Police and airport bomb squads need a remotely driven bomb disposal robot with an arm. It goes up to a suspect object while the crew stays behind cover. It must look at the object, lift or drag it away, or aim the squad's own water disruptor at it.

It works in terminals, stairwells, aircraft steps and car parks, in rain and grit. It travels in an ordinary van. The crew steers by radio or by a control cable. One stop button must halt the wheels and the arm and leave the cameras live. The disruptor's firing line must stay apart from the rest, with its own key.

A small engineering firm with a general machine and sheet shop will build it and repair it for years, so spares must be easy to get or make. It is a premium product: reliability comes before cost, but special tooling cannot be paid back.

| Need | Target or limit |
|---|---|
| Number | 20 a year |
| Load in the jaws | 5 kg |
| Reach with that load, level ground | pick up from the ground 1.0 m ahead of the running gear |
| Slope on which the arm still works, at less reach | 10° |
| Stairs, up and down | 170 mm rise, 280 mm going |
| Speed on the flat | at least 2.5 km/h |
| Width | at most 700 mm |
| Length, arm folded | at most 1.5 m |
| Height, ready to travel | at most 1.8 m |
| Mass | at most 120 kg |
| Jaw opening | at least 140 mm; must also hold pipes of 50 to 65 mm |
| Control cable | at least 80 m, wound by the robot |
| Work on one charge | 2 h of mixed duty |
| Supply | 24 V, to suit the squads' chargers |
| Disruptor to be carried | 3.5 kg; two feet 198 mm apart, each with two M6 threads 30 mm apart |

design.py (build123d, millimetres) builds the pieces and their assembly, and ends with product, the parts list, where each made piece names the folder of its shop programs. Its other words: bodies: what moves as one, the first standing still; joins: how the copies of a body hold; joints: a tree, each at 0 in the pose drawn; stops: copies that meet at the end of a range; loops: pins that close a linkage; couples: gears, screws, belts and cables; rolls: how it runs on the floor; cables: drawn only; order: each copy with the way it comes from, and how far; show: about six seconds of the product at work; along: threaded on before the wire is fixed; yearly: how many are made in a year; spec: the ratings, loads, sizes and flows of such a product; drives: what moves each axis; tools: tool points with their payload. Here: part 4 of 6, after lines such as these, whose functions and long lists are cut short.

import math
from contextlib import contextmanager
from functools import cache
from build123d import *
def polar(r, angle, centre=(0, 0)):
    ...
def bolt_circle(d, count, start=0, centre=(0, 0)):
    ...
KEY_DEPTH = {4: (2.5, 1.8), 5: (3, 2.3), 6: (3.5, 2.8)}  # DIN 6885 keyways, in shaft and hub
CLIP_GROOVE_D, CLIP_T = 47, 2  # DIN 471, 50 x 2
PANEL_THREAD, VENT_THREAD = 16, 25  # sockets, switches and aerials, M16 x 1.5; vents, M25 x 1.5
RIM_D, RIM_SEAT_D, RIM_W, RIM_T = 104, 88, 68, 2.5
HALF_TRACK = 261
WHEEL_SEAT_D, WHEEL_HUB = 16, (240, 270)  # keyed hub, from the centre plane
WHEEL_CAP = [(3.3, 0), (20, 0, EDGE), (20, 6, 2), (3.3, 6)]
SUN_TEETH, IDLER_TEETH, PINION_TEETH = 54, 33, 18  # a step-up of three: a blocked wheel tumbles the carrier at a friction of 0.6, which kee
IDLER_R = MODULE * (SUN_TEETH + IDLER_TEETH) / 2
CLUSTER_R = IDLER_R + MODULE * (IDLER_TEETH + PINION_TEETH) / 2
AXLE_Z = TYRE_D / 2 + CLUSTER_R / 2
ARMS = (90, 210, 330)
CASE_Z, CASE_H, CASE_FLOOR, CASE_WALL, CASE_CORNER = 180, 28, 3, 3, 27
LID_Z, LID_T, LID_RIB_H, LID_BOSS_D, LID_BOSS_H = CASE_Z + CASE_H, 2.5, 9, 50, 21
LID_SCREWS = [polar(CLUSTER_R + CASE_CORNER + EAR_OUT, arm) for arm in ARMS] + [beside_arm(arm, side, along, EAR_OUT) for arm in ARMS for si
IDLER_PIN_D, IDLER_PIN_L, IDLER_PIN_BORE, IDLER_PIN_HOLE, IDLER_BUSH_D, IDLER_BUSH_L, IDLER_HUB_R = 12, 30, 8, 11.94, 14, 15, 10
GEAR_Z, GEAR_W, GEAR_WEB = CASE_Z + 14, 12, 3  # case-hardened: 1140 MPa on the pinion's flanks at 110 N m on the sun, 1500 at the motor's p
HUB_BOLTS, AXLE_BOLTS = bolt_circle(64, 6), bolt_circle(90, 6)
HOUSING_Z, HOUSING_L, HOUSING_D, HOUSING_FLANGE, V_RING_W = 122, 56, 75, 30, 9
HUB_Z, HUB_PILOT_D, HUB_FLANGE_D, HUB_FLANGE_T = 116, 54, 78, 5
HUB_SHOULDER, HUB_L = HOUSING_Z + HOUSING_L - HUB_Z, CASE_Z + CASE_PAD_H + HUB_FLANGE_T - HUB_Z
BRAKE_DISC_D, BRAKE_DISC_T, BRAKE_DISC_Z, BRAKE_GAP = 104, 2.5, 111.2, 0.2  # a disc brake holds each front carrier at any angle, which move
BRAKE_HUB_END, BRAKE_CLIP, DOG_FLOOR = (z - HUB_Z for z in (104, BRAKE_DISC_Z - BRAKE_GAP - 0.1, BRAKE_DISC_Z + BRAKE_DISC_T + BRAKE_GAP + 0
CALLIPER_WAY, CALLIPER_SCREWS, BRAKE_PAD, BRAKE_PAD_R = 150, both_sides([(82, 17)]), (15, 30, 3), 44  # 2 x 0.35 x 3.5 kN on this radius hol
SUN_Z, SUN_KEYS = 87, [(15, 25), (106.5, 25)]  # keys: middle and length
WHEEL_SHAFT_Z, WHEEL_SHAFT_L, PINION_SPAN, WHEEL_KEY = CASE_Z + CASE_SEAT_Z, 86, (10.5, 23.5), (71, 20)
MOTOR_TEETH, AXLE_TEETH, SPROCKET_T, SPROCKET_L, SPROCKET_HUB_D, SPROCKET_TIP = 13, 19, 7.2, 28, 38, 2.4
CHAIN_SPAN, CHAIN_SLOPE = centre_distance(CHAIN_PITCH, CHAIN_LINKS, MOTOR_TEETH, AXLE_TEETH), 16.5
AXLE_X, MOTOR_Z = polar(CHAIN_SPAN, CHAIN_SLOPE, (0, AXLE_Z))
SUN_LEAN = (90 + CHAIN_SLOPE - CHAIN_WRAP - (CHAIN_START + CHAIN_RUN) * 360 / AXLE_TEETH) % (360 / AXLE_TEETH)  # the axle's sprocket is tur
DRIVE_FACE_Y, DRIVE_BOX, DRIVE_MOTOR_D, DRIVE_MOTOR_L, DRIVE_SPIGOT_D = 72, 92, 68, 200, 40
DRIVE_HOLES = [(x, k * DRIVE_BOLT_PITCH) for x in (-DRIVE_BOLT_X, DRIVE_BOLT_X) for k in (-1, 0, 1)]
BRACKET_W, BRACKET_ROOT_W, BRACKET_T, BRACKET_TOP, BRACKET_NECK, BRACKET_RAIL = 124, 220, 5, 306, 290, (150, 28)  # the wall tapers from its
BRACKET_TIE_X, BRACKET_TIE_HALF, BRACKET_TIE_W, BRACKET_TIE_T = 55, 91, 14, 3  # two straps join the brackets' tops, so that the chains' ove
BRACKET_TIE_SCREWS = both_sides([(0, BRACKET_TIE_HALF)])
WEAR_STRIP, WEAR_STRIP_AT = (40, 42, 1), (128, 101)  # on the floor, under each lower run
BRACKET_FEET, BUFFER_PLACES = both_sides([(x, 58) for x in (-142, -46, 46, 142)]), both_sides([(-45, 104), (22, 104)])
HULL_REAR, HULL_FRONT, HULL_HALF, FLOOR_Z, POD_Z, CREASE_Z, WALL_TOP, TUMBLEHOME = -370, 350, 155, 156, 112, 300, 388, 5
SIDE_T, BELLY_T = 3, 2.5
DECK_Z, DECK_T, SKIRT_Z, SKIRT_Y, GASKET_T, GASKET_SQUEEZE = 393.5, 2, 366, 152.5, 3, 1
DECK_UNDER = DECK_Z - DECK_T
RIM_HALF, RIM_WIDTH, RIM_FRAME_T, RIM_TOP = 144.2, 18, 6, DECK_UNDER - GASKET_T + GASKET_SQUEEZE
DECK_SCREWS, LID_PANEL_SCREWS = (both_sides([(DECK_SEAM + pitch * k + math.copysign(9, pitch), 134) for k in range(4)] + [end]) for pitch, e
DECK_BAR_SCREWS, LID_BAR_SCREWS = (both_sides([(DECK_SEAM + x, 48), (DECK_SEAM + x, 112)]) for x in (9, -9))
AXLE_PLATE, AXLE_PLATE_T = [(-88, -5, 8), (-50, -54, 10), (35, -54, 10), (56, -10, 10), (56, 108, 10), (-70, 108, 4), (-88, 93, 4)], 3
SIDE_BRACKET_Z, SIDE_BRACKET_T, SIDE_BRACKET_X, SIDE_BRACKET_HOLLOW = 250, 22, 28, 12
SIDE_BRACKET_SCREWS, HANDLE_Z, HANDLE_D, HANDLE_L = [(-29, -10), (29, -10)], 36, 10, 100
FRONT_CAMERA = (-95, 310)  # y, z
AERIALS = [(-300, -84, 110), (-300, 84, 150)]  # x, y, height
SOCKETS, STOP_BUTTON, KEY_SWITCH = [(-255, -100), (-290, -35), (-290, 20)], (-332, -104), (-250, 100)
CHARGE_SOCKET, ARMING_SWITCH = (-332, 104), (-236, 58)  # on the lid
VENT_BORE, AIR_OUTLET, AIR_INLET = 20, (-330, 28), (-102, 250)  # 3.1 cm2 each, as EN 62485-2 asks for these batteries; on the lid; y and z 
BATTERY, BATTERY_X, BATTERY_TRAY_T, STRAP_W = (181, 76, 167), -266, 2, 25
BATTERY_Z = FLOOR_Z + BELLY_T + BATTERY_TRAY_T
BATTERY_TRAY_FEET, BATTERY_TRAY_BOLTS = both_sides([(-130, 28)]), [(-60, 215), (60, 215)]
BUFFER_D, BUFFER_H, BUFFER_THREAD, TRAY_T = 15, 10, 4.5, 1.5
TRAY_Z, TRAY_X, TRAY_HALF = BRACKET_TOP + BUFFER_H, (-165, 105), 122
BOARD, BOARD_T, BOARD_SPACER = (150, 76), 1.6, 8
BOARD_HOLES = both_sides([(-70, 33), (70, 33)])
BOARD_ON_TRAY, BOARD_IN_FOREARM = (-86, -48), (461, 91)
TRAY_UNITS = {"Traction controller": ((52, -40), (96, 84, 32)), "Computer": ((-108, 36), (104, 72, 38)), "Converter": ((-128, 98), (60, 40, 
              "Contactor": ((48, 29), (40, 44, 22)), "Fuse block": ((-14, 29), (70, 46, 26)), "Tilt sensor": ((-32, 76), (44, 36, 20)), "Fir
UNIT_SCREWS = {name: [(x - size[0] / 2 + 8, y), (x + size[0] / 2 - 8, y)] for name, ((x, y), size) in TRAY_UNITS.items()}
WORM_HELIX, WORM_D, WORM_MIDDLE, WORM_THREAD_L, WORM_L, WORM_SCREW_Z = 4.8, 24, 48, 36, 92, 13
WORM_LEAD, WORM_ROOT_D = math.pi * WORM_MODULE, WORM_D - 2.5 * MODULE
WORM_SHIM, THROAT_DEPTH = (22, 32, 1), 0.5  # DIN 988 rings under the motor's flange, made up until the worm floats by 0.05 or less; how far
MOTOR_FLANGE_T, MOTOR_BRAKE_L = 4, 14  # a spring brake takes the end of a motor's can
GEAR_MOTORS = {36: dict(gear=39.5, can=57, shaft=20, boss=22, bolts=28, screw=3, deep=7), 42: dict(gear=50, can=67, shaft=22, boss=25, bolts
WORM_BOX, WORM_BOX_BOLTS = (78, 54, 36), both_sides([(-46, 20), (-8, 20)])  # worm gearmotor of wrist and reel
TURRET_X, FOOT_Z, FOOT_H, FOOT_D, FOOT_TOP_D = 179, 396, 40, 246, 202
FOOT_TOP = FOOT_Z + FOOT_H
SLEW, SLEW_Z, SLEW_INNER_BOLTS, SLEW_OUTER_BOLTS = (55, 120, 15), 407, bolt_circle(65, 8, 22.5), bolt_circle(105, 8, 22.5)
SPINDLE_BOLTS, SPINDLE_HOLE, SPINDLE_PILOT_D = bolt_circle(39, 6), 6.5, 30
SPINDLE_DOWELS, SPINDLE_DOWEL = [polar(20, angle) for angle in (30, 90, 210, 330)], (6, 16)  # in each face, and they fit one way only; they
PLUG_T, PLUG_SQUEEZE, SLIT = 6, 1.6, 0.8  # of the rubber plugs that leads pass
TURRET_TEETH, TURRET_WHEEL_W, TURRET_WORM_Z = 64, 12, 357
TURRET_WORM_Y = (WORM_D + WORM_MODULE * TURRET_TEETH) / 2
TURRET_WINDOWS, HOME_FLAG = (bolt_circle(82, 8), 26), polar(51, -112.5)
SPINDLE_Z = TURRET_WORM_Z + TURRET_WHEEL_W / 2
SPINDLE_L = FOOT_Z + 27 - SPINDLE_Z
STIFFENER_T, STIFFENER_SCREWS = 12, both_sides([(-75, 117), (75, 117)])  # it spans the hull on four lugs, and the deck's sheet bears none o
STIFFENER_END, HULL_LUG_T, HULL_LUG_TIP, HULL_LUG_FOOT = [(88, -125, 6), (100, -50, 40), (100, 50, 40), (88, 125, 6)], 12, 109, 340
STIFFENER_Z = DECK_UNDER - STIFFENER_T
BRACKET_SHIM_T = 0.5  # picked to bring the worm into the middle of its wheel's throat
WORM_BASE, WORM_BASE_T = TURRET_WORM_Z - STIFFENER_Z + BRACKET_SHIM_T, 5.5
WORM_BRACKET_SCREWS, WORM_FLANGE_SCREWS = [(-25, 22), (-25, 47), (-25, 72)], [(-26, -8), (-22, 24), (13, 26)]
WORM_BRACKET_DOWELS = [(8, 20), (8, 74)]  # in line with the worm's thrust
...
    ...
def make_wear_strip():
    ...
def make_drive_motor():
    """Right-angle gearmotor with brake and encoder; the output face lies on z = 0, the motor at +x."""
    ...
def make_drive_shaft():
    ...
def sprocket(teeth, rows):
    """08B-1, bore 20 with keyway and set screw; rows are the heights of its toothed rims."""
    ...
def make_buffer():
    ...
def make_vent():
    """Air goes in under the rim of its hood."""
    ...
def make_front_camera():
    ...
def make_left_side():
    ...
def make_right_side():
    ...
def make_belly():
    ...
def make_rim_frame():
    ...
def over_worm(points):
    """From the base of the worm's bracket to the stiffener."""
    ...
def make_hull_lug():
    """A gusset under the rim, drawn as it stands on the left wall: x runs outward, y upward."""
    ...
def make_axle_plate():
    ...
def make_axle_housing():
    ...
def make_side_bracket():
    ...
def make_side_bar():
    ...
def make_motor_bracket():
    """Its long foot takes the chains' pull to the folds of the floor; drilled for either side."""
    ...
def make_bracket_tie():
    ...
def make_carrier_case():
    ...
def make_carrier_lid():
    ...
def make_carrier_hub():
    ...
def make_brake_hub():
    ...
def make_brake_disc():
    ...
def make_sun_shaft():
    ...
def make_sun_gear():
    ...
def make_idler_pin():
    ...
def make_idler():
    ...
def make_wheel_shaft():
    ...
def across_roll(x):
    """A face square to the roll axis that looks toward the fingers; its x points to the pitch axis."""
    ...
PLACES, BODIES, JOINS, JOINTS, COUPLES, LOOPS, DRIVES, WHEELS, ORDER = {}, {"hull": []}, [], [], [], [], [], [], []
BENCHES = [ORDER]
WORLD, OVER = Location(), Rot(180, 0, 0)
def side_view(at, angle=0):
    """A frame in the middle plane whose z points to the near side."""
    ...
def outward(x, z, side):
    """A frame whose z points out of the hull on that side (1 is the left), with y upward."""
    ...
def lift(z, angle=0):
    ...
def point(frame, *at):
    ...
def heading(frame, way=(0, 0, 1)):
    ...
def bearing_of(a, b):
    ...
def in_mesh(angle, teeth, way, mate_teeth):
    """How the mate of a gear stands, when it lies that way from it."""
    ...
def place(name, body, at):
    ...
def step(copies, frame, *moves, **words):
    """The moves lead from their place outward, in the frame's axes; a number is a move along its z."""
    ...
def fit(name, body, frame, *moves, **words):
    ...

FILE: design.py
def fit_all(name, body, face, points, *moves):
    return step([place(name, body, face * Pos(*p)) for p in points], face, *moves)


def screws(kind, d, length, body, face, points=((0, 0),), *moves):
    return fit_all(f"{kind} screw M{d}x{length}", body, face, points, *moves or [length + 6])


def fit_bearing(number, housing, shaft, at, *moves):
    return step([place(f"Bearing {number} outer", housing, at), place(f"Bearing {number} inner", shaft, at)], at, *moves)


def fit_key(width, length, body, shaft, d, z, *moves):
    return fit(f"Key {width}x{length}", body, shaft * Pos(d / 2 - KEY_DEPTH[width][0], 0, z), *moves or [(20, 0, 0)])


def radial(frame, r, z, angle=0):
    """A face that looks away from the frame's z axis."""
    return frame * lift(z, angle) * Pos(r, 0, 0) * Rot(0, 90, 0)


@contextmanager
def built_aside(name, frame, *moves):
    BENCHES.append([])
    yield
    steps = BENCHES.pop()
    BENCHES[-1].append({"group": name, "steps": steps})
    step(["@" + name], frame, *moves)


def join(how, first, *others):
    JOINS.extend([first, other, how] for other in others)


def hinge(name, on, frame, moves=None, **words):
    JOINTS.append({"name": name, "type": "hinge", "on": on, "moves": moves or name, "at": point(frame), "axis": heading(frame), **words})


def couple(follows, leads, ratio, *between, back=False):
    if back:
        follows, leads, ratio, between = leads, follows, 1 / ratio, between[::-1]
    COUPLES.append({"follows": follows, "drive": leads, "ratio": ratio, "between": list(between)})


def drive(joint, by, rated, peak, speed, brake=True):
    DRIVES.append({"joint": joint, "by": by, "rated": rated, "peak": peak, "speed": speed, "brake": brake})


def fit_board(body, seat):
    """A joint board on four spacers that stand on the seat."""
    board = fit("Joint board", body, seat * lift(BOARD_SPACER), 40)
    fit_all("Board spacer", body, seat, BOARD_HOLES, -20)
    screws("Button", 3, 5, body, seat * lift(BOARD_SPACER + BOARD_T), BOARD_HOLES)
    return board


def fit_panel_part(name, face, thickness, body="hull", nut_moves=(40,)):
    fit(name, body, face, 50)
    fit("Vent nut" if name == "Vent" else "Panel nut", body, face * lift(-thickness) * OVER, *nut_moves)


def fit_washer(body, face, length):
    fit("Pin washer", body, face, 20)
    screws("Sunk", 8, length, body, face * lift(WASHER_T))


def fit_clevis_pin(body, frame, z, length):
    fit(f"Clevis pin {length}", body, frame * lift(z), length + 25)
    fit("Lock nut M10", body, frame * lift(z) * OVER, 25)


UPPER = side_view(SHOULDER, UPPER_ANGLE)
ELBOW = polar(UPPER_L, UPPER_ANGLE, SHOULDER)
FORE = side_view(ELBOW, FORE_ANGLE)
WRIST = FORE * Pos(*WRIST_AXIS) * lift(0, WRIST_ANGLE)
HAND = WRIST * Pos(0, -ROLL_OFFSET)
TURRET = Pos(TURRET_X, 0, 0)
TURRET_WORM = Plane((TURRET_X - WORM_MIDDLE, TURRET_WORM_Y, TURRET_WORM_Z), (0, -1, 0), (1, 0, 0)).location
REEL = side_view(REEL_AXIS)
TETHER_PLUG = REEL * Pos(TETHER_PLUG_R, 0, DRUM_HALF + REEL_FLANGE_T + CAMERA_PLUG[0] / 2 + 1) * Rot(-90, 0, 0)
MAST = REEL * Pos(*MAST_FOOT, REEL_HALF + REEL_PLATE_T + MAST_BRACKET_T + SOCKET_R) * lift(0, -MAST_RAKE) * Rot(-90, 0, 0)
TOOL = FORE * Pos(*TOOL_CENTRE, TOOL_Z) * lift(0, TOOL_TILT)
CAMERA_LEAD = FORE * Plane(CAMERA_PLUG_AT, (0, 0, 1), (*polar(1, CAMERA_PLUG_RISE), 0)).location
SIDES = {"right": -1, "left": 1}
ENDS = {"rear": -1, "front": 1}
LEAD_WHEELS = {"front right wheel 3": -1, "front left wheel 2": 1}  # all wheels are driven and eight stand on the ground; each side's travel is counted at its foremost wheel


def roll_face(x):
    return WRIST * across_roll(x).location


def build_hull():
    belly = fit("Belly", "hull", WORLD)
    sides = fit("Left side", "hull", WORLD, (0, 60, 0)), fit("Right side", "hull", WORLD, (0, -60, 0))
    rim = fit("Rim frame", "hull", lift(RIM_TOP - RIM_FRAME_T), 40)
    join("weld", belly, *sides)
    join("weld", rim, belly, *sides)
    for name, side, wall in zip(SIDES, SIDES.values(), sides[::-1]):
        for x, _ in STIFFENER_SCREWS[::2]:
            join("weld", fit("Hull lug", "hull", Plane((TURRET_X + x - side * HULL_LUG_T / 2, 0, 0), (0, side, 0), (side, 0, 0)).location, (-40, 0, 0), (0, 60, 0)), wall, rim)
        join("glue", belly, *fit_all("Wear strip", "hull", lift(FLOOR_Z + BELLY_T), [(end * WEAR_STRIP_AT[0], side * WEAR_STRIP_AT[1]) for end in ENDS.values()], 20, (0, -60 * side, 0), 240))
        face = outward(SIDE_BRACKET_X, SIDE_BRACKET_Z, side) * lift(HULL_HALF)
        with built_aside(f"side bracket {side + 2}", face, 40):
            join("glue", fit("Side bracket", "hull", face), fit("Side bar", "hull", face * Pos(0, HANDLE_Z, SIDE_BRACKET_T - 8) * Rot(0, 90, 0), 150))
        screws("Cap", 6, 10, "hull", face * lift(-SIDE_T) * OVER, flipped(SIDE_BRACKET_SCREWS), 60, (0, -200, 0))
        for end in ENDS.values():
            axle = outward(end * AXLE_X, AXLE_Z, side)
            housing = fit("Axle housing", "hull", axle * lift(HOUSING_Z), -60, (0, 80, 0), (end * side * 60, 0, 0), -20, (0, 240, 0))
            join("glue", wall, housing)  # bedded in flange sealant
            turned = end == side
            fit("Axle plate", "hull", axle * lift(HULL_HALF + turned * AXLE_PLATE_T) * Rot(0, 180 * turned, 0), -30 if turned else 30)
            screws("Button", 6, 16, "hull", axle * lift(HULL_HALF + AXLE_PLATE_T), AXLE_BOLTS)
            join("press", housing, fit("V-ring", "hull", axle * lift(CASE_Z - V_RING_W), 20))
    fit_panel_part("Front camera", Pos(HULL_FRONT, *FRONT_CAMERA) * Rot(0, 90, 0), BELLY_T)
    fit_panel_part("Vent", Pos(HULL_REAR, *AIR_INLET) * Rot(0, -90, 0), BELLY_T)

def build_cluster(name, axle, sun_angle, braked):
    """Gives the sun's body and frame, and those of the three wheel shafts."""
    carrier, sun = f"{name} carrier", f"{name} sun"
    shaft = axle * lift(0, sun_angle)
    hinge(carrier, "hull", axle, range=[-180, 180], holds_by="load")  # it rocks on the ground and tumbles over steps without end; one turn is listed
    hinge(sun, carrier, axle)
    fit_bearing("6910", "hull", carrier, axle * lift(HOUSING_Z), -60, (0, 300, 0))
    fit_bearing("6810", "hull", carrier, axle * lift(HOUSING_Z + HOUSING_L - 7), 30)
    wheel_shafts = []
    with built_aside(f"{name} cluster", axle, 110):
        case = fit("Carrier case", carrier, axle * lift(CASE_Z))
        fit("Brake hub" if braked else "Carrier hub", carrier, axle * lift(HUB_Z), 120)
        screws("Sunk", 5, 12, carrier, axle * lift(HUB_Z + HUB_L), HUB_BOLTS, 40)
        fit_bearing("6004", carrier, sun, axle * lift(HUB_Z + 2), 110)
        (sprocket_z, sprocket_key), (gear_z, gear_key) = SUN_KEYS
        with built_aside(sun, axle, 140):
            fit("Sun shaft", sun, shaft * lift(SUN_Z))
            fit_key(6, gear_key, sun, shaft, 20, SUN_Z + gear_z)
        fit_key(6, sprocket_key, sun, shaft, 20, SUN_Z + sprocket_z, (4, 0, 0), -30)
        sun_gear = fit("Sun gear", sun, shaft * lift(GEAR_Z), 40)
        for k, arm in enumerate(ARMS, 1):
            idler, wheel = f"{name} idler {k}", f"{name} wheel {k}"
            idler_angle = in_mesh(sun_angle, SUN_TEETH, arm, IDLER_TEETH)
            pin = axle * Pos(*polar(IDLER_R, arm)) * lift(0, idler_angle)
            spindle = axle * Pos(*polar(CLUSTER_R, arm)) * lift(0, in_mesh(idler_angle, IDLER_TEETH, arm, PINION_TEETH))
            join("press", case, fit("Idler pin", carrier, pin * lift(WHEEL_SHAFT_Z), 40))
            with built_aside(idler, axle, 40):
                gear = fit("Idler", idler, pin * lift(GEAR_Z))
                join("press", gear, fit("Idler bush", idler, pin * lift(GEAR_Z + (GEAR_W - IDLER_BUSH_L) / 2), 30))
            fit_bearing("6002", carrier, wheel, spindle * lift(WHEEL_SHAFT_Z), 40)
            pinion = fit("Wheel shaft", wheel, spindle * lift(WHEEL_SHAFT_Z), 40)
            hinge(idler, carrier, pin)
            hinge(wheel, carrier, spindle)
            couple(idler, sun, -SUN_TEETH / IDLER_TEETH, gear, sun_gear, back=wheel in LEAD_WHEELS)
            couple(wheel, idler, -IDLER_TEETH / PINION_TEETH, pinion, gear, back=wheel in LEAD_WHEELS)
            wheel_shafts.append((wheel, spindle))
        with built_aside(f"{name} lid", axle, 90):  # the case is packed with grease
            lid = fit("Carrier lid", carrier, axle * lift(LID_Z))
            fit("Lid seal", carrier, axle * lift(LID_Z), -10)
            fit_bearing("6804", carrier, sun, axle * lift(LID_Z), -20)
            for wheel, spindle in wheel_shafts:
                fit_bearing("6004", carrier, wheel, spindle * lift(LID_Z), -25)
                join("press", lid, fit("Shaft seal", carrier, spindle * lift(LID_Z + LID_BOSS_H - 7), 20))
        screws("Button", 4, 10, carrier, axle * lift(LID_Z + LID_T), LID_SCREWS, 30)
    fit("Circlip", carrier, axle * lift(HOUSING_Z - CLIP_T), -50, (0, 300, 0))
    return sun, shaft, wheel_shafts


def fit_brake_disc(name, side):
    axle, carrier = outward(AXLE_X, AXLE_Z, side), f"front {name} carrier"
    fit("Brake disc", carrier, axle * lift(BRAKE_DISC_Z), -45, (30 * side, 30, 0), (0, 270, 0))
    fit("Circlip", carrier, axle * lift(HUB_Z + BRAKE_CLIP - CLIP_T, 45), -40, (*polar(300, 45), 0))


def fit_calliper(name, side):
    """It slides over the disc's rim, and is screwed on from outside."""
    axle, pad = outward(AXLE_X, AXLE_Z, side), f"{name} brake"
    way = 90 - side * (CALLIPER_WAY - 90)
    seat = axle * lift(BRAKE_DISC_Z, way)
    calliper = step([place("Carrier brake", "hull", seat), place("Brake pad", pad, seat)], axle, (*polar(24, way), 0), (0, 40, 0), -90, (0, 200, 0))
    screws("Button", 8, 16, "hull", axle * lift(HULL_HALF + AXLE_PLATE_T, way), CALLIPER_SCREWS)
    JOINTS.append({"name": pad, "type": "slide", "on": "hull", "moves": pad, "at": point(seat, BRAKE_PAD_R, 0, BRAKE_DISC_T + BRAKE_GAP), "axis": heading(seat, (0, 0, -1)), "range": [0, BRAKE_GAP]})
    drive(pad, calliper, 3500, 3500, 0.5)  # its screw locks itself, on or off, without power; it pushes the disc on against the fixed pad


def fit_sprocket(name, body, at, *moves):
    with built_aside(f"{body} sprocket", at, *moves):
        wheel = fit(name, body, at)
        screws("Set", 6, 6, body, radial(at, 18.5, SPROCKET_L / 2))
    return wheel


def build_drive(name, side):
    """One side: two clusters, the gearmotor on its bracket, and the chains."""
    driven, wheel_shafts = [], []
    for end, way in ENDS.items():
        sun, shaft, wheels = build_cluster(f"{end} {name}", outward(way * AXLE_X, AXLE_Z, side), 90 + side * way * SUN_LEAN, way > 0)
        if way > 0:
            fit_brake_disc(name, side)
        seat = shaft * lift(SUN_Z) if way > 0 else shaft * lift(SUN_Z + SPROCKET_L) * OVER
        driven.append((sun, way, fit_sprocket("Sprocket", sun, seat, -40 * way, (*polar(300, -side * (SUN_LEAN + 4 * (way > 0))), 0))))
        wheel_shafts += wheels
    fit_calliper(name, side)
    body, bracket = f"{name} drive", lift(0, 90 - 90 * side)
    face = Plane((0, side * DRIVE_FACE_Y, MOTOR_Z), (1, 0, 0), (0, side, 0)).location
    shaft = outward(0, MOTOR_Z, side) * lift(0, 90)
    with built_aside(body, WORLD, 260):
        fit("Motor bracket", "hull", bracket)
        buffers = [p for p in BUFFER_PLACES if p[1] * side > 0]
        fit_all("Buffer", "hull", lift(BRACKET_TOP), buffers, 20)
        screws("Cap", 4, 8, "hull", lift(BRACKET_TOP - BRACKET_T) * OVER, flipped(buffers))
        motor = step([place("Drive motor", "hull", face), place("Drive shaft", body, shaft * lift(DRIVE_FACE_Y))], face, -90)
        bolts = [(x, y) for x, y in DRIVE_HOLES if y * side >= 0]
        fit_all("Washer M6", "hull", face * lift(BRACKET_T), bolts, 10)
        screws("Cap", 6, 16, "hull", face * lift(BRACKET_T + 1.6), bolts)
        fit_key(6, SUN_KEYS[0][1], body, shaft, 20, SUN_Z + SUN_KEYS[0][0])
        twin = fit_sprocket("Twin sprocket", body, shaft * lift(SUN_Z), 40)
    screws("Button", 5, 8, "hull", lift(FLOOR_Z) * OVER, flipped([p for p in BRACKET_FEET if p[1] * side > 0]))
    hinge(body, "hull", outward(0, MOTOR_Z, side))
    drive(next(wheel for wheel in LEAD_WHEELS if LEAD_WHEELS[wheel] == side), motor, 32, 64, 465)  # the motor turns all six wheels of its side, and these figures are their sum
    for sun, way, wheel in driven:
        row = SUN_Z + SPROCKET_L / 2 - way * (SPROCKET_L - SPROCKET_T) / 2
        chain = fit("Chain", "hull", Plane((0, side * row, MOTOR_Z), (way, 0, 0), (0, -way, 0)).location * lift(0, -CHAIN_SLOPE), in_place="threaded")
        (follows, leads), between = (sun, body)[::-way], [wheel, twin][::-way]
        COUPLES.append({"follows": follows, "drive": leads, "between": between, "belt": chain})  # this holds while the carrier rests; as it tumbles, its turn adds to the sun's
    return wheel_shafts


def fit_bracket_ties():
    for end in ENDS.values():
        seat = Pos(end * BRACKET_TIE_X, 0, BRACKET_TOP)
        fit("Bracket tie", "hull", seat, 100)
        screws("Button", 5, 8, "hull", seat * lift(BRACKET_TIE_T), BRACKET_TIE_SCREWS)


def fit_wheel(body, spindle):
    fit_key(5, WHEEL_KEY[1], body, spindle, WHEEL_SEAT_D, WHEEL_SHAFT_Z + WHEEL_KEY[0])
    middle = spindle * lift(HALF_TRACK)
    tyre, *_ = step([place("Tyre", body, middle), place("Rim", body, middle), place("Valve", body, middle * Pos(30, 0, RIM_T))], middle, 90)
    fit("Wheel cap", body, spindle * lift(WHEEL_HUB[1]), 40)
    screws("Sunk", 6, 16, body, spindle * lift(WHEEL_HUB[1] + WHEEL_CAP[-1][1]), ((0, 0),), 45)
    if body in LEAD_WHEELS:
        WHEELS.append([body, tyre])


def build_reel():
    """Gives the stops of the fairlead and the guide leg."""
    outside = REEL_HALF + REEL_PLATE_T
    near, far, keyed, idle = REEL * lift(outside), REEL * lift(-outside) * OVER, REEL * lift(-DRUM_HALF) * OVER, REEL * lift(DRUM_HALF)
    wind = REEL * Pos(*WIND_AT)
    sheave = wind * Pos(*SHEAVE_AT, FAIRLEAD_Z + (FAIRLEAD_W - SHEAVE_W) / 2)

    def fit_wind_cap(face):
        with built_aside(f"wind cap {len(PLACES.get('Wind cap', [])) + 1}", face, 30):
            fit("Wind cap", "hull", face)
            fit_bearing("6901", "hull", "level wind", face * lift(-REEL_PLATE_T), -20)
        screws("Cap", 3, 10, "hull", face * lift(WIND_CAP_T), STUB_SCREWS)

    with built_aside("reel", REEL, (-150, 0, 0)):
        fit("Reel left", "hull", REEL)
        motor = step([place("Reel motor", "hull", REEL * lift(-outside, REEL_MOTOR_WAY)), place("Reel motor shaft", "drum", REEL * lift(-outside))], REEL, -60)
        screws("Sunk", 5, 12, "hull", REEL * lift(-REEL_HALF), REEL_MOTOR_BOLTS)
        fit_wind_cap(wind * lift(-outside) * OVER)
        rods = fit_all("Tie rod", "hull", REEL * lift(-REEL_HALF), TIE_RODS, 40)
        screws("Sunk", 5, 14, "hull", far, flipped(TIE_RODS))
        join("press", rods[3], fit("Rod stop", "hull", REEL * Pos(*TIE_RODS[3], -REEL_HALF), 320))
        small = fit("Drum pulley", "drum", REEL * lift(BELT_Z), 320)
        with built_aside("level wind", REEL, 320):
            screw_, follower = step([place("Wind screw", "level wind", wind), place("Wind nut", "fairlead", wind * lift(FAIRLEAD_Z))], wind)
            with built_aside("fairlead", REEL, -110):
                fairlead = fit("Fairlead", "fairlead", wind * lift(FAIRLEAD_Z))
                fit("Sheave", "sheave", sheave, (0, -50, 0))
            join("press", fairlead, follower)
            large, collar = fit("Wind pulley", "level wind", wind * lift(BELT_Z), -40), fit("Rod collar", "level wind", wind * lift(WIND_HALF), 40)
        belt = fit("Belt", "hull", REEL * lift(BELT_Z, BELT_WAY), in_place="threaded")
        guard = REEL * lift(-REEL_HALF, BELT_WAY)
        fit("Belt guard", "hull", guard, 35.5, (-40, 0, 0), 290)
        screws("Cap", 3, 8, "hull", guard * lift(BELT_GUARD_LUG_T), BELT_GUARD_SCREWS)
        with built_aside("drum", REEL, 320):
            core = fit("Reel core", "drum", REEL * lift(-DRUM_HALF))
            hubs = fit("Drive hub", "drum", keyed, 30), fit("Idle hub", "drum", idle, 40)
            join("glue", core, *hubs)
            join("glue", hubs[1], fit("Lead sleeve", "drum", radial(idle, IDLE_HUB[0][0], ROTOR_LEAD_HOLE[0], 90), 20))
            for end in (keyed, idle):
                fit("Reel flange", "drum", end, 40)
                screws("Button", 4, 10, "drum", end * lift(REEL_FLANGE_T), DRUM_SCREWS)
            fit_bearing("6004", "drum", "hull", REEL * lift(DRUM_HALF + 10), 30)
            fit("Tether", "drum", REEL, in_place="wound")  # from under the drum, with its inner end left out through the near flange
            saddle, clip = (idle * Pos(*at, REEL_FLANGE_T) for at in ((0, -TETHER_CLAMP_R), (TETHER_CLIP_R, 0)))
            fit("Tether clamp", "drum", saddle, 30)
            fit_all("Hexagon bolt", "drum", saddle * lift(TETHER_CLAMP_H), TETHER_CLAMP_SCREWS, 30)
            with built_aside("tether plug", idle, 30):
                join("clamp", fit("Plug clip", "drum", clip * lift(0, 90)), fit("Tether plug", "drum", TETHER_PLUG, 40))
            screws("Button", 4, 10, "drum", clip * lift(1.6))
        screws("Set", 5, 8, "drum", radial(keyed, 15.5, DRIVE_HUB_SCREW))
        with built_aside("reel right", REEL, 40):
            fit("Reel right", "hull", REEL)
            screws("Button", 5, 6, "hull", near, [REEL_BLANK])
            fit("Mast bracket", "hull", near, 20)
            screws("Button", 8, 25, "hull", near * lift(MAST_BRACKET_T), MAST_BRACKET_SCREWS)
            fit_all("Lock nut M8", "hull", REEL * lift(REEL_HALF) * OVER, flipped(MAST_BRACKET_SCREWS), 20)
        screws("Cap", 5, 14, "hull", near, TIE_RODS)
        fit_wind_cap(wind * lift(outside))
        stub = fit("Stub axle", "hull", near, 40)
        screws("Cap", 3, 8, "hull", near * lift(4), STUB_SCREWS)
        join("glue", stub, fit("Slip ring", "hull", near * lift(4), 40))
        fit_all("Leg spacer", "hull", far, flipped(LEG_PINS), 20)
        with built_aside("guide leg", far, 40):
            face = REEL * lift(-outside - LEG_STAND_OFF - 0.5 - LEG_T)
            leg = fit("Guide leg", "guide leg", face)
            join("weld", leg, fit("Guide wire", "guide leg", face * Pos(*GUIDE_WIRE_AT, -GUIDE_WIRE_D / 2) * Rot(0, 0, 180) * Rot(-90, 0, 0), (0, 30, 0)))
            join("weld", leg, *[fit("Guide prong", "guide leg", face * Pos(GUIDE_WIRE_AT[0], y, -PRONG_D / 2) * Rot(0, -90, 0), (-30, 0, 0)) for y in PRONGS])
        _, slot_pin = fit_all("Leg pin", "hull", far, flipped(LEG_PINS), 35)
    for side in SIDES.values():
        screws("Cap", 5, 8, "hull", Plane.YZ.offset(HULL_REAR + BELLY_T).location, [(side * y, REEL_AXIS[1] + z) for z, y in REEL_BOLTS], 60, (-side * 30, 0, 0), (0, 120, 0))
    hinge("reel", "hull", REEL, "drum")
    drive("reel", motor, 2.5, 6, 930, False)  # it keeps up with the wheels on the bare core, and the tether can pull it round
    hinge("level wind", "hull", wind)
    hinge("guide leg", "hull", REEL * Pos(*LEG_PIVOT), range=[-LEG_SWING, 0], holds_by="load")
    ends = -WIND_HALF - FAIRLEAD_Z, WIND_HALF - FAIRLEAD_W - FAIRLEAD_Z
    JOINTS.append({"name": "fairlead", "type": "slide", "on": "hull", "moves": "fairlead", "at": point(wind), "axis": heading(wind), "range": list(ends)})
    hinge("sheave", "fairlead", sheave)
    COUPLES.append({"follows": "level wind", "drive": "reel", "between": [large, small], "belt": belt})
    COUPLES.append({"follows": "fairlead", "drive": "level wind", "ratio": WIND_LEAD / 360, "between": [follower, screw_], "unit": True})  # one way of its travel
    return [*[{"joint": "fairlead", "at": end, "between": [follower, stop]} for end, stop in zip(ends, (large, collar))],
            *[{"joint": "guide leg", "at": end, "between": [leg, slot_pin]} for end in (-LEG_SWING, 0)]]


def fit_battery_tray():
    fit("Battery tray", "hull", WORLD, 35, (40, 0, 0), 230)
    under, behind = lift(FLOOR_Z) * OVER, Plane.YZ.offset(HULL_REAR).reverse().location
    for face, points, moves in ((under, BATTERY_TRAY_FEET, [260]), (behind, flipped(BATTERY_TRAY_BOLTS), [50, (0, 200, 0)])):
        screws("Button", 5, 12, "hull", face, points)
        fit_all("Lock nut M5", "hull", face * lift(-BELLY_T - BATTERY_TRAY_T) * OVER, flipped(points), *moves)


def build_electrics():
    """All of this goes in and comes out behind the seam, with the arm in place."""
    tray = lift(TRAY_Z)
    with built_aside("electronics", tray, 4, (-120, 0, 0), 120):
        fit("Electronics tray", "hull", tray)
        for name, (at, _) in TRAY_UNITS.items():
            fit(name, "hull", tray * Pos(*at, TRAY_T), 50)
        screws("Button", 4, 8, "hull", tray * OVER, flipped(sum(UNIT_SCREWS.values(), [])))
        seat = tray * Pos(*BOARD_ON_TRAY, TRAY_T)
        with built_aside("hull board", seat, 40):
            fit_board("hull", seat)
        screws("Button", 3, 5, "hull", seat * lift(-TRAY_T) * OVER, BOARD_HOLES)
    screws("Cap", 4, 5, "hull", tray * lift(TRAY_T), BUFFER_PLACES)
    for side in SIDES.values():
        seat = Pos(BATTERY_X, side * BATTERY[1] / 2, BATTERY_Z)
        join("tie", fit("Battery", "hull", seat, 260), fit("Battery strap", "hull", seat, in_place="threaded"))
    top = lift(DECK_Z)
    fit_all("Stop ring", "hull", lift(RIM_TOP), LID_PANEL_SCREWS + LID_BAR_SCREWS, 10)
    with built_aside("hull lid", WORLD, 70):
        fit("Hull lid", "hull", top)
        for name, at in [("Short aerial", AERIALS[0][:2]), ("Long aerial", AERIALS[1][:2]), ("Stop button", STOP_BUTTON), ("Key switch", KEY_SWITCH), ("Charge socket", CHARGE_SOCKET),
                         ("Arming switch", ARMING_SWITCH), ("Vent", AIR_OUTLET), *[("Deck socket", at) for at in SOCKETS]]:
            fit_panel_part(name, top * Pos(*at), DECK_T)
    screws("Button", 5, 12, "hull", top, LID_PANEL_SCREWS + LID_BAR_SCREWS)


def fit_gear_motor(name, d, body, rotor, face, angle):
    """A planetary gearmotor under its flange; gives its two parts and the places of its screws."""
    size = GEAR_MOTORS[d]
    motor = step([place(f"{name} motor", body, face), place(f"{name} motor shaft", rotor, face * lift(0, angle))], face, -60)
    return motor, bolt_circle(size["bolts"], 4, 45)


def fit_worm(body, rotor, axis):
    """It is screwed in through its wheel's teeth; its second bearing and the shims follow."""
    worm = fit("Worm", rotor, axis, -120, lead=WORM_LEAD, at=point(axis))
    fit_bearing("7002", body, rotor, axis * lift(WORM_SHIM[2]), -30)
    fit("Worm shim", body, axis, -20)
    return worm


def build_deck():
    fit_all("Stop ring", "hull", lift(RIM_TOP), DECK_SCREWS, 10)  # the screws clamp through these, and leave the gasket squeezed by a third
    deck, under = lift(DECK_Z), TURRET * lift(STIFFENER_Z) * OVER
    with built_aside("deck", WORLD, 120):
        fit("Deck", "hull", deck)
        fit("Deck gasket", "hull", lift(RIM_TOP), -40)
        fit_all("Stop ring", "hull", lift(RIM_TOP), DECK_BAR_SCREWS, -10)
        fit("Seam bar", "hull", lift(RIM_TOP - RIM_FRAME_T), -40)
        screws("Button", 5, 12, "hull", deck, DECK_BAR_SCREWS)
        with built_aside("stiffener", WORLD, -40):
            join("press", fit("Stiffener", "hull", TURRET * lift(STIFFENER_Z)), *fit_all("Bracket dowel", "hull", TURRET * lift(DECK_UNDER) * OVER, flipped(over_worm(WORM_BRACKET_DOWELS)), 30))
        fit("Slew seat", "hull", TURRET * deck, 30)
        with built_aside("turret", WORLD, 60):
            foot = fit("Turret foot", "turret", TURRET * lift(FOOT_Z))
            plates = [fit("Horn plate", "turret", side_view(HORN_PIN) * lift(z), (0, 40, 0)) for z in (HORN_Z, -HORN_Z - HORN_T)]
            toe = (HORN_BASE[0], FOOT_TOP)
            slope = bearing_of(toe, HORN_PIN) + math.degrees(math.asin(HORN_R / math.dist(toe, HORN_PIN)))
            join("weld", fit("Horn web", "turret", side_view(toe, slope) * Pos(1.5, 0) * Rot(90, 0, 0), -40), *plates)
            cheeks = [fit("Shoulder cheek", "turret", side_view(SHOULDER) * lift(z), (0, 40, 0)) for z in (CHEEK_Z, -CHEEK_Z - CHEEK_T)]
            join("weld", foot, *plates, *cheeks)
            join("press", foot, fit("Harness plug", "turret", TURRET * lift(FOOT_TOP - PLUG_T - 1), -60))
            slew = TURRET * lift(SLEW_Z)
            step([place("Slew bearing outer", "turret", slew), place("Slew bearing inner", "hull", slew)], slew, -40)
            screws("Cap", 5, 16, "turret", slew * lift(5.4) * OVER, SLEW_OUTER_BOLTS, 40)
        screws("Cap", 5, 40, "hull", under, SLEW_INNER_BOLTS)
        fit("Home switch", "hull", TURRET * Pos(*HOME_FLAG, STIFFENER_Z), -30)
        screws("Button", 4, 12, "hull", under * lift(7), flipped([(HOME_FLAG[0] + 18, HOME_FLAG[1])]))
        fit("Bracket shim", "hull", TURRET * lift(STIFFENER_Z - BRACKET_SHIM_T), -20)
        with built_aside("worm bracket", WORLD, -30):
            fit("Worm bracket", "hull", TURRET_WORM)
            fit_bearing("7000", "hull", "turret worm", TURRET_WORM * lift(WORM_L - 8), -120)
        screws("Cap", 6, 14, "hull", TURRET_WORM * Plane.XZ.offset(-WORM_BASE - WORM_BASE_T).reverse().location, flipped(WORM_BRACKET_SCREWS), 60)
        with built_aside("spindle", WORLD, -90):
            spindle = fit("Spindle", "turret", TURRET * lift(SPINDLE_Z))
            for z, way in ((SPINDLE_Z, -20), (SPINDLE_Z + SPINDLE_L, 20)):
                join("press", spindle, *fit_all("Spindle dowel", "turret", TURRET * lift(z - SPINDLE_DOWEL[1] / 2), SPINDLE_DOWELS, way))
        bottom = TURRET * lift(SPINDLE_Z - TURRET_WHEEL_W)
        with built_aside("turret wheel", WORLD, -50):
            wheel = fit("Turret wheel", "turret", bottom)
            join("press", wheel, fit("Home flag", "turret", bottom * Pos(*HOME_FLAG), 30))
        screws("Cap", 5, 80, "turret", bottom * OVER, SPINDLE_BOLTS)
        worm = fit_worm("hull", "turret worm", TURRET_WORM)
        face = TURRET_WORM * lift(-MOTOR_FLANGE_T)
        with built_aside("turret motor", face, -28, (0, 80, 0)):
            fit("Worm flange", "hull", face)
            motor, bolts = fit_gear_motor("Turret", 42, "hull", "turret worm", face, 90)
            screws("Sunk", 4, 10, "hull", TURRET_WORM, bolts)
        screws("Cap", 4, 12, "hull", face * OVER, flipped(WORM_FLANGE_SCREWS))
        screws("Set", 4, 6, "turret worm", radial(TURRET_WORM, 9, WORM_SCREW_Z, 90))
        fit("Grease pan", "hull", TURRET, -70)
        screws("Button", 4, 10, "hull", under * lift(3), flipped(PAN_SCREWS), 60)
    screws("Button", 6, 25, "hull", TURRET * deck, STIFFENER_SCREWS)
    screws("Button", 5, 12, "hull", deck, DECK_SCREWS)
    hinge("turret", "hull", TURRET, range=list(TURRET_RANGE), after={"shoulder": -20, "elbow": 45})
    hinge("turret worm", "hull", TURRET_WORM)
    couple("turret worm", "turret", TURRET_TEETH, worm, wheel)
    drive("turret", motor, 78, 150, 10)  # its spring brake holds it even if the worm doesn't lock


def fit_actuator(name, on, to, head, foot, z, move):
    """A screw actuator between two pins; its case hangs on the first body."""
    case, ram = side_view(head, bearing_of(head, foot)) * lift(z), side_view(foot, bearing_of(foot, head)) * lift(z)
    parts = step([place(f"{name} actuator", f"{name} actuator".lower(), case), place(f"{name} rod", f"{name} rod".lower(), ram)], WORLD, move)
    name = name.lower()
    hinge(f"{name} actuator", on, case, range=list(SWINGS[name]))
    JOINTS.append({"name": f"{name} rod", "type": "slide", "on": f"{name} actuator", "moves": f"{name} rod", "at": point(ram), "axis": heading(case, (1, 0, 0)), "range": list(STROKES[name])})
    LOOPS.append({"between": [f"{name} rod", to], "at": point(ram), "axis": heading(ram)})
    return parts


def build_upper_arm():
    elbow, across = UPPER * Pos(UPPER_L, 0), (*polar(150, 90 - UPPER_ANGLE), 0)
    anchor = UPPER * Pos(*ELBOW_ANCHOR, -BEAM_W / 2)
    with built_aside("upper arm", UPPER, across):
        beam = fit("Beam", "upper arm", UPPER)
        hub, barrel = fit("Shoulder hub", "upper arm", UPPER, 80), fit("Barrel", "upper arm", elbow, 80)
        lugs = [fit("Lift lug", "upper arm", UPPER * Pos(*LIFT_PIN, z), (0, 40, 0)) for z in (HORN_Z, -HORN_Z - HORN_T)]
        join("weld", beam, hub, barrel, *lugs, fit("Anchor lug", "upper arm", anchor * lift(-LUG_T), -30))
        join("weld", barrel, *lugs)
        fit("Beam grommet", "upper arm", UPPER * Pos(BEAM_CABLE_HOLE[0], -BEAM_H / 2) * Rot(90, 0, 0), 20)
        fit("Beam grommet", "upper arm", UPPER * Pos(*LIFT_LEAD_AT, -BEAM_W / 2) * OVER, 20)
        for angle in BARREL_CABLE_WAYS:
            join("glue", barrel, *[fit("Cable sleeve", "upper arm", radial(elbow, BARREL_POCKET[1] - 2, z, angle), -12, (-2.5 * z, 0, 0)) for z in BARREL_LANES.values()])
        fit("Shoulder tube", "turret", UPPER, 70)
        fit("Elbow tube", "forearm", elbow, 70)
        for side in (WORLD, OVER):
            fit_bearing("6007", "upper arm", "turret", UPPER * side * lift(SHOULDER_LAND), 30)
            fit_bearing("6205", "upper arm", "forearm", elbow * side * lift(ELBOW_LAND), 30)
        fit("Anchor stud", "upper arm", anchor * lift(-LUG_T) * OVER, 30)
        fit_washer("upper arm", anchor, 16)
    fit("Shoulder pin", "turret", UPPER, 120)
    for side in (WORLD, OVER):
        fit("Shoulder spacer", "turret", UPPER * side * lift(CHEEK_Z - 2), 30)
        fit("Shoulder cap", "turret", UPPER * side * lift(CHEEK_Z + CHEEK_T), 20)
        screws("Sunk", 8, 25, "turret", UPPER * side * lift(CHEEK_Z + CHEEK_T + CAP_T))
    hinge("shoulder", "turret", UPPER, "upper arm", range=list(SHOULDER_RANGE), after={"elbow": 95})
    x, _, z = point(UPPER, *LIFT_PIN, 0)
    drive("shoulder", fit_actuator("Lift", "upper arm", "turret", (x, z), HORN_PIN, 0, (-200, 0, -25)), 380, 480, 3)  # torque and speed vary with the lever; the least torque and the mean speed
    fit_clevis_pin("upper arm", UPPER * Pos(*LIFT_PIN) * OVER, -HORN_Z - HORN_T, 40)
    fit("Stay", "turret", side_view(HORN_PIN, bearing_of(HORN_PIN, STAY_FOOT)) * lift(HORN_Z + HORN_T), (-20, 0, 0), 60)
    screws("Cap", 6, 12, "turret", side_view(STAY_FOOT) * lift(HORN_Z + HORN_T + STAY_T), ((0, 0),), 40)
    fit_clevis_pin("turret", side_view(HORN_PIN), -HORN_Z - HORN_T, 45)

def build_forearm():
    inside, near, far = FORE_HALF - FORE_T, FORE * lift(FORE_HALF), FORE * lift(-FORE_HALF) * OVER
    crank = FORE * Pos(*polar(CRANK, CRANK_ANGLE), -FORE_HALF)
    fit("Elbow pin", "forearm", FORE, 130)
    for face in (near, far):
        fit("Elbow spacer", "forearm", face * OVER * lift(ELBOW_SHIM[2]), -30)
        fit("Elbow shim", "forearm", face * OVER, -30)
    with built_aside("elbow lever", far, 40):
        fit("Elbow lever", "forearm", FORE * lift(-FORE_HALF - LEVER_T))
        fit("Lever stud", "forearm", crank * lift(-LEVER_T) * OVER, 30)
        fit_washer("forearm", crank, 16)
    fit_washer("forearm", far * lift(LEVER_T), 20)
    with built_aside("forearm", FORE, (0, 200, 0)):
        left = fit("Forearm left", "forearm", FORE * lift(-FORE_HALF))
        under = FORE * Pos(BOARD_IN_FOREARM[0], FORE_LOW) * Rot(90, 0, 0)
        with built_aside("root cover", FORE, 100):
            between = [fit("Root cover", "forearm", FORE)]
            join("press", between[0], *fit_all("Clinch nut", "forearm", FORE * Pos(0, FORE_ROOT_HIGH - FORE_T) * Rot(90, 0, 0), HOOD_SCREWS, 10))
        between += fit_all("Root boss", "forearm", FORE * lift(-inside), ROOT_BOSSES, 100)
        between.append(fit("Forearm top", "forearm", FORE * Pos(FORE_STEP, FORE_HIGH - FORE_T) * Rot(-90, 0, 0), (0, -100, 0)))
        with built_aside("forearm bottom", FORE, 100):
            between.append(fit("Forearm bottom", "forearm", FORE * Pos(FORE_BOTTOM_START, FORE_LOW) * Rot(-90, 0, 0)))
            join("press", between[-1], *fit_all("Clinch nut", "forearm", under * lift(-FORE_T) * OVER, BOARD_COVER_SCREWS, 10))
        right = fit("Forearm right", "forearm", FORE * lift(inside), 30)
        for side in (left, right):
            join("weld", side, *between)
        for name, (x, _) in BULKHEADS.items():
            join("glue", fit(name, "forearm", FORE * Plane.YZ.offset(x).location, FORE_TIP - x + 10), left, right)
        for name, z in zip(("Elbow socket", "Tool socket"), BARREL_LANES.values()):
            fit_panel_part(name, FORE * Plane((FORE_ROOT, ELBOW_SOCKET_Y, z), (0, -1, 0), (-1, 0, 0)).location, FORE_T, "forearm", (16, (130, 0, 0)))
        seat = FORE * Pos(*BOARD_IN_FOREARM, -inside)
        with built_aside("arm board", seat, 20, (0, -110, 0)):
            fit_board("forearm", seat)
        screws("Button", 3, 6, "forearm", seat * lift(-FORE_T) * OVER, BOARD_HOLES)
        cover = under * lift(GASKET_T - GASKET_SQUEEZE)
        fit("Cover gasket", "forearm", under, 20)
        fit_all("Cover stop ring", "forearm", under, BOARD_COVER_SCREWS, 10)
        fit("Board cover", "forearm", cover, 20)
        screws("Button", 4, 10, "forearm", cover * lift(BOARD_COVER[2]), BOARD_COVER_SCREWS)
        face = FORE * Pos(*PITCH_PINION_AT, -WORM_BOX[2] / 2)
        spindle = face * lift(0, in_mesh(WRIST_ANGLE, PITCH_TEETH, PITCH_PINION_WAY, PITCH_PINION_TEETH)) * OVER
        with built_aside("pitch drive", FORE, (320, 0, 0)):
            fit("Nose right", "forearm", FORE * lift(NOSE_Z))
            fit_all("Motor spacer", "forearm", FORE * lift(WORM_BOX[2] / 2), PITCH_MOTOR_BOLTS, -20)
            motor = step([place("Pitch motor", "forearm", face * OVER), place("Pitch motor shaft", "pitch pinion", spindle)], face, -60)
            screws("Sunk", 5, 25, "forearm", FORE * lift(inside), PITCH_MOTOR_BOLTS)
            pinion = fit("Pitch pinion", "pitch pinion", spindle * lift(1), 30)
        screws("Button", 5, 8, "forearm", near, NOSE_SCREWS)
        screws("Button", 5, 6, "forearm", FORE * lift(inside), NOSE_BLANKS)
        fit("Nose left", "forearm", FORE * lift(-inside), (320, 0, 0))
        screws("Button", 5, 8, "forearm", far, flipped([at for at in NOSE_SCREWS if at not in WRIST_LEAD_CLIPS]))
        fit("Forearm grommet", "forearm", FORE * Pos(*WRIST_LEAD_AT, -FORE_HALF) * OVER, 20)
        for at in WRIST_LEAD_CLIPS:
            seat = FORE * Pos(*at, -FORE_HALF) * Rot(0, 180, 0)
            fit("Cable clip", "forearm", seat, 20)
            screws("Button", 5, 10, "forearm", seat * lift(1.6))
    screws("Cap", 8, 30, "forearm", far * lift(LEVER_T), flipped(ROOT_BOSSES))
    fit("Elbow cheek", "forearm", near, 40)
    for at, length in (((0, 0), 20), (ROOT_BOSSES[0], 40)):
        fit_washer("forearm", near * Pos(*at, ELBOW_CHEEK_T - WASHER_T + 1), length)
    hinge("elbow", "upper arm", FORE, "forearm", range=list(ELBOW_RANGE), after={"shoulder": 0, "wrist pitch": 70})
    anchor = UPPER * Pos(*ELBOW_ANCHOR)
    drive("elbow", fit_actuator("Elbow", "forearm", "upper arm", point(crank)[::2], point(anchor)[::2], ACTUATOR_Z, (0, 60, 0)), 235, 300, 5)  # torque and speed vary with the lever; the least torque and the mean speed
    for body, at in (("forearm", FORE * Pos(*polar(CRANK, CRANK_ANGLE))), ("upper arm", anchor)):
        fit_washer(body, at * lift(ACTUATOR_Z - STUD_SEAT / 2) * OVER, 16)
    with built_aside("arm camera", FORE, (0, 60, 0)):
        hood = fit("Camera hood", "forearm", FORE)
        camera = FORE * Pos(*CAMERA_AT)
        fit("Arm camera", "forearm", camera * lift(-0.4), (90, 0, 0))
        screws("Button", 4, 10, "forearm", camera * lift(-HOOD_HALF) * OVER, [(14, 0), (42, 0)])
    screws("Button", 4, 10, "forearm", FORE * Plane.ZX.offset(FORE_ROOT_HIGH + 4).location, [(z, x) for x, z in HOOD_SCREWS], 20)
    join("glue", hood, fit("Camera plug", "forearm", CAMERA_LEAD, 40))
    hinge("pitch pinion", "forearm", face)
    return motor, pinion


def build_gripper():
    axis = roll_face(GRIPPER_X)
    fit("Gripper housing", "hand", HAND)
    fit_bearing("7000", "hand", "grip worm", axis * lift(WORM_L - 8), -120)
    fingers = {"grip": 1, "rear finger": -1}
    sectors, shafts = [], {}
    for finger, side in fingers.items():
        pivot = HAND * Pos(SECTOR_AT[0], side * SECTOR_AT[1])
        fit_bearing("6901", "hand", finger, pivot * lift(-GRIPPER_ROOM - 6), 70)
        with built_aside(f"{finger} sector", pivot, 70):
            shafts[finger] = fit("Sector shaft", finger, pivot)
            fit_key(5, SECTOR_W, finger, pivot, 16, 0)
            sectors.append(fit("Front sector" if side > 0 else "Rear sector", finger, pivot * lift(-SECTOR_W / 2), 50))
            join("press", shafts[finger], sectors[-1])
    worm = fit_worm("hand", "grip worm", axis)
    with built_aside("roll sleeve", axis, -40):
        fit("Roll sleeve", "hand", roll_face(SLEEVE_X))
        motor, bolts = fit_gear_motor("Grip", 36, "hand", "grip worm", axis * lift(-MOTOR_FLANGE_T), 90)
        screws("Sunk", 3, 8, "hand", axis, bolts)
    screws("Sunk", 4, 14, "hand", axis * lift(-6) * OVER, SLEEVE_SCREWS)
    screws("Set", 4, 6, "grip worm", radial(axis, 9, WORM_SCREW_Z, 90))
    with built_aside("gripper cover", HAND, 40):
        fit("Gripper cover", "hand", HAND * lift(GRIPPER_ROOM))
        for finger, side in fingers.items():
            fit_bearing("6901", "hand", finger, HAND * Pos(SECTOR_AT[0], side * SECTOR_AT[1], GRIPPER_ROOM), -20)
    screws("Sunk", 3, 12, "hand", HAND * lift(GRIPPER_HALF), COVER_SCREWS)
    for finger, side in fingers.items():
        half = HAND if side > 0 else HAND * OVER
        pivot, guide, name = half * Pos(*SECTOR_AT), half * Pos(*GUIDE_AT), "front" if side > 0 else "rear"
        knuckle, jaw = pivot * Pos(LINK_L, 0), f"{name} jaw"
        hinge(finger, "hand", pivot, range=list(GRIP_RANGE), after={"shoulder": 0, "elbow": 20})
        hinge(jaw, finger, knuckle)
        for face in (WORLD, OVER):
            join("press", shafts[finger], fit("Drive link", finger, pivot * face * lift(LINK_Z), 20))
            fit("Washer M5", finger, pivot * face * lift(LINK_Z + LINK_T), 10)
            screws("Button", 5, 10, finger, pivot * face * lift(LINK_Z + LINK_T + 1.2))
        with built_aside(jaw, knuckle, (60, 0, 0)):
            flanks = [Pos(x, JAW_FACE + VEE_DEPTH) * lift(0, -way * VEE_FLANK) * Pos(way * (PAD_L / 2 + 1.8), 0) for x, way in zip(JAW_VEE, (-1, 1))]
            join("glue", fit("Jaw", jaw, knuckle), *[fit("Jaw pad", jaw, knuckle * seat * Rot(90, 0, 0), 8) for seat in (*flanks, Pos(JAW_L - PAD_L / 2, JAW_FACE))])
        for k, face in enumerate((WORLD, OVER), 1):
            link = f"{name} guide link {k}"
            fit("Guide link", link, guide * face * lift(LINK_Z), 20)
            fit("Link pin", "hand", guide * face * lift(GRIPPER_HALF), 25)
            for pin in (knuckle, knuckle * Pos(*JAW_PIN)):
                fit("Link pin", jaw, pin * face * lift(GRIPPER_HALF), 25)
            hinge(link, "hand", guide)
            LOOPS.append({"between": [link, jaw], "at": point(guide, LINK_L, 0, 0), "axis": heading(guide)})
    hinge("grip worm", "hand", axis)
    couple("grip worm", "grip", -SECTOR_TEETH, worm, sectors[0])
    couple("rear finger", "grip worm", -1 / SECTOR_TEETH, sectors[1], worm)
    drive("grip", motor, 45, 90, 9)  # its spring brake keeps the jaws shut even if the worm doesn't lock


def build_wrist(pitch_motor, pitch_pinion):
    plate, sleeve_ = roll_face(WRIST_BOTTOM), roll_face(SLEEVE_X)
    face = plate * Pos(ROLL_CENTRES, 0)
    angle = in_mesh(0, ROLL_TEETH, 0, ROLL_PINION_TEETH)
    with built_aside("wrist", FORE, (*polar(150, PITCH_PINION_WAY + 180), 0)):
        body = fit("Wrist body", "wrist", WRIST)
        with built_aside("roll drive", plate, 140):
            fit("Roll plate", "wrist", plate)
            motor, bolts = fit_gear_motor("Roll", 36, "wrist", "roll pinion", face, angle)
            screws("Sunk", 3, 10, "wrist", face * lift(ROLL_PLATE_T), bolts)
            seat = face * lift(SLEEVE_X + 14 - WRIST_BOTTOM, angle) * OVER
            pinion = fit("Roll pinion", "roll pinion", seat, -30)
            screws("Set", 4, 5, "roll pinion", radial(seat, 8, 11.5))
        screws("Sunk", 4, 12, "wrist", plate * lift(ROLL_PLATE_T), ROLL_PLATE_SCREWS)
        with built_aside("gripper", plate, 140):
            build_gripper()
            with built_aside("roll housing", plate, -140):
                join("press", fit("Roll housing", "wrist", roll_face(ROLL_X)), *fit_all("Roll dowel", "wrist", roll_face(ROLL_X - 4), ROLL_DOWELS, -15))
                fit_bearing("6810", "wrist", "hand", roll_face(ROLL_STACK), -40)
                fit_bearing("6810", "wrist", "hand", roll_face(ROLL_X + ROLL_HOUSING_H - 7), 20)
            fit_key(4, 8, "hand", sleeve_, 50, 10.5)
            gear = fit("Roll gear", "hand", sleeve_ * lift(6), -120)
            fit("Circlip", "hand", sleeve_ * lift(6 - CLIP_T), -120)
        screws("Cap", 4, 12, "wrist", plate * OVER, ROLL_SCREWS)
        top = roll_face(WRIST_TOP) * OVER
        with built_aside("wrist cap", top, 60):
            shelf = top * lift(-RING_POST_L)
            join("glue", fit("Ring plate", "wrist", shelf * lift(-RING_PLATE_T)), fit("Slip ring", "wrist", shelf, 40))
            fit_all("Ring post", "wrist", shelf, RING_POSTS, 20)
            screws("Button", 3, 6, "wrist", shelf * lift(-RING_PLATE_T) * OVER, RING_POSTS)
            fit("Wrist cap", "wrist", top, 20)
            screws("Button", 3, 6, "wrist", top * lift(WRIST_CAP_T), RING_POSTS)
        screws("Button", 3, 8, "wrist", top * lift(WRIST_CAP_T), WRIST_CAP_SCREWS)
        fit("Wrist plug", "wrist", WRIST * Pos(WRIST_PLUG_X, WRIST_BACK) * Rot(90, 0, 0), 20)
        fit("Pitch tube", "forearm", WRIST, 50)
        for side, name, bolts in ((WORLD, "Pitch guard", PITCH_BOLTS), (OVER, "Pitch gear", flipped(PITCH_BOLTS))):
            fit_bearing("6002", "wrist", "forearm", WRIST * side * lift(PITCH_LAND), 20)
            disc = fit(name, "wrist", WRIST * side * lift(WRIST_HALF), 20)
            screws("Sunk", 5, 16, "wrist", WRIST * side * lift(WRIST_HALF + PITCH_GEAR_W), bolts)
    fit("Pitch axle", "forearm", WRIST, 100)
    for side in (WORLD, OVER):
        fit("Pitch spacer", "forearm", WRIST * side * lift(WRIST_HALF), 30)
        fit("Washer M6", "forearm", WRIST * side * lift(WRIST_HALF + PITCH_BUSH_L), 10)
        screws("Button", 6, 12, "forearm", WRIST * side * lift(WRIST_HALF + PITCH_BUSH_L + 1.6))
    hinge("wrist pitch", "forearm", WRIST, "wrist", range=list(PITCH_RANGE))
    hinge("wrist roll", "wrist", plate, "hand")
    hinge("roll pinion", "wrist", face)
    couple("pitch pinion", "wrist pitch", -PITCH_TEETH / PITCH_PINION_TEETH, pitch_pinion, disc)
    couple("roll pinion", "wrist roll", -ROLL_TEETH / ROLL_PINION_TEETH, pinion, gear)
    drive("wrist pitch", pitch_motor, 32, 55, 25)  # its spring brake holds it even if the gearmotor's worm doesn't lock
    drive("wrist roll", motor, 10, 20, 94)


def build_tool_mount():
    saddles = [FORE * Plane((x + SADDLE_T / 2, 0, 0), (0, 0, 1), (-1, 0, 0)).location for x in SADDLES]
    ends = [(-TIE_Z, 0), (TIE_Z, 0)]
    with built_aside("tool mount", FORE, (0, 160, 0)):
        fit("Saddle", "forearm", saddles[0])
        fit_all("Tool rail", "forearm", saddles[1] * lift(SADDLE_T), RAIL_PLACES, -30)
        screws("Cap", 6, 20, "forearm", saddles[0] * lift(SADDLE_T), RAIL_PLACES)
        fit("Saddle", "forearm", saddles[1], -30)
        screws("Cap", 6, 20, "forearm", saddles[1] * OVER, flipped(RAIL_PLACES))
        step([place("Disruptor", "forearm", TOOL), place("Disruptor knob", "forearm", TOOL * Pos(*TOOL_KNOB_AT) * Rot(-90, 0, 0)), place("Sight shoe", "forearm", TOOL), place("Sight", "forearm", TOOL)], FORE, (0, 80, 0))
        for saddle in saddles:
            screws("Cap", 6, 30, "forearm", saddle * Pos(0, SADDLE_TOP - 18, SADDLE_T / 2) * Rot(90, 0, 0), [(x, 0) for x in TOOL_BOLTS])
            fit_all("Tie stud", "forearm", saddle * Pos(0, SADDLE_LEG + 18 - TIE_STUD_L, SADDLE_T / 2) * Rot(90, 0, 0), ends, 40)
    for saddle in saddles:
        under = saddle * Pos(0, FORE_LOW, SADDLE_T / 2) * Rot(90, 0, 0)
        fit("Tool strap", "forearm", under, 26, (150, 0, 0))
        fit_all("Wing nut", "forearm", under * lift(STRAP_T), ends, 20)
    fit("Clamping lever", "forearm", FORE * Pos(SADDLES[0], SADDLE_LOCK_Y, FORE_HALF + 20) * lift(0, 180 - FORE_ANGLE), 30)
    screws("Set", 6, 16, "forearm", FORE * Pos(SADDLES[1], SADDLE_LOCK_Y, FORE_HALF + 16))


def build_mast():
    socket, face = fit("Mast socket", "hull", MAST, 150), MAST * Plane.XZ.offset(SOCKET_R).location
    fit("Locking knob", "hull", face * Pos(*SOCKET_LOCK, SOCKET_TAIL - 2 * SOCKET_R), 60)
    top, collar = MAST * lift(MAST_L - MAST_DROP), MAST * lift(MAST_COLLAR_AT)
    with built_aside("mast", MAST, 200):
        mast = fit("Mast", "hull", MAST * lift(-MAST_DROP))
        join("clamp", socket, mast)
        join("press", mast, fit("Tube plug", "hull", MAST * lift(-MAST_DROP), -20))
        join("tie", mast, fit("Mast band", "hull", MAST * lift(MAST_BAND_AT), in_place="tied"))
        fit("Mast collar", "hull", collar, 220)
        screws("Set", 5, 5, "hull", radial(collar, 25, 15))
        fit("Mast camera", "hull", top, 60)
        screws("Set", 6, 6, "hull", radial(top, 26, -15))
    screws("Set", 6, 8, "hull", radial(MAST, SOCKET_R, SOCKET_SET_SCREW, 180))
    screws("Cap", 6, 60, "hull", face, SOCKET_SCREWS)  # they draw the slit shut


build_hull()
WHEEL_SHAFTS = [shaft for name, side in SIDES.items() for shaft in build_drive(name, side)]
STOPS = build_reel()
fit_battery_tray()
fit_bracket_ties()
build_deck()
build_electrics()
build_upper_arm()
build_wrist(*build_forearm())
build_tool_mount()
build_mast()
for wheel_shaft in WHEEL_SHAFTS:
    fit_wheel(*wheel_shaft)


def copies(name, piece):
    return [at * piece for at in PLACES[name]]


if __name__ == "__main__":
    assembly = Compound(children=[
        *copies("Belly", make_belly()),  # Belly
        *copies("Left side", make_left_side()),  # Left side
        *copies("Right side", make_right_side()),  # Right side
        *copies("Rim frame", make_rim_frame()),  # Rim frame
        *copies("Hull lug", make_hull_lug()),  # Hull lug
        *copies("Wear strip", make_wear_strip()),  # Wear strip
        *copies("Side bracket", make_side_bracket()),  # Side bracket
        *copies("Side bar", make_side_bar()),  # Side bar
        *copies("Axle housing", make_axle_housing()),  # Axle housing
        *copies("Axle plate", make_axle_plate()),  # Axle plate
        *copies("V-ring", make_v_ring()),  # V-ring
        *copies("Carrier brake", make_carrier_brake()),  # Carrier brake
        *copies("Brake pad", make_brake_pad()),  # Brake pad
        *copies("Front camera", make_front_camera()),  # Front camera
        *copies("Panel nut", nut(PANEL_THREAD, 22, 5)),  # Panel nut
        *copies("Vent", make_vent()),  # Vent
        *copies("Vent nut", nut(VENT_THREAD, 32, 5)),  # Vent nut
        *copies("Carrier case", make_carrier_case()),  # Carrier case
        *copies("Carrier hub", make_carrier_hub()),  # Carrier hub
        *copies("Brake hub", make_brake_hub()),  # Brake hub
        *copies("Brake disc", make_brake_disc()),  # Brake disc
        *copies("Sun shaft", make_sun_shaft()),  # Sun shaft
        *copies("Sun gear", make_sun_gear()),  # Sun gear
        *copies("Idler pin", make_idler_pin()),  # Idler pin
        *copies("Idler", make_idler()),  # Idler
        *copies("Idler bush", sleeve(IDLER_PIN_D + 0.04, IDLER_BUSH_D + 0.03, IDLER_BUSH_L)),  # Idler bush
        *copies("Wheel shaft", make_wheel_shaft()),  # Wheel shaft
        *copies("Carrier lid", make_carrier_lid()),  # Carrier lid
        *copies("Lid seal", make_lid_seal()),  # Lid seal
        *copies("Shaft seal", make_shaft_seal()),  # Shaft seal
        *copies("Circlip", make_circlip()),  # Circlip
        *copies("Sprocket", sprocket(AXLE_TEETH, (SPROCKET_T / 2,))),  # Sprocket
        *copies("Motor bracket", make_motor_bracket()),  # Motor bracket
        *copies("Bracket tie", make_bracket_tie()),  # Bracket tie
        *copies("Buffer", make_buffer()),  # Buffer
        *copies("Drive motor", make_drive_motor()),  # Drive motor
        *copies("Drive shaft", make_drive_shaft()),  # Drive shaft
        *copies("Twin sprocket", sprocket(MOTOR_TEETH, (SPROCKET_T / 2, SPROCKET_L - SPROCKET_T / 2))),  # Twin sprocket
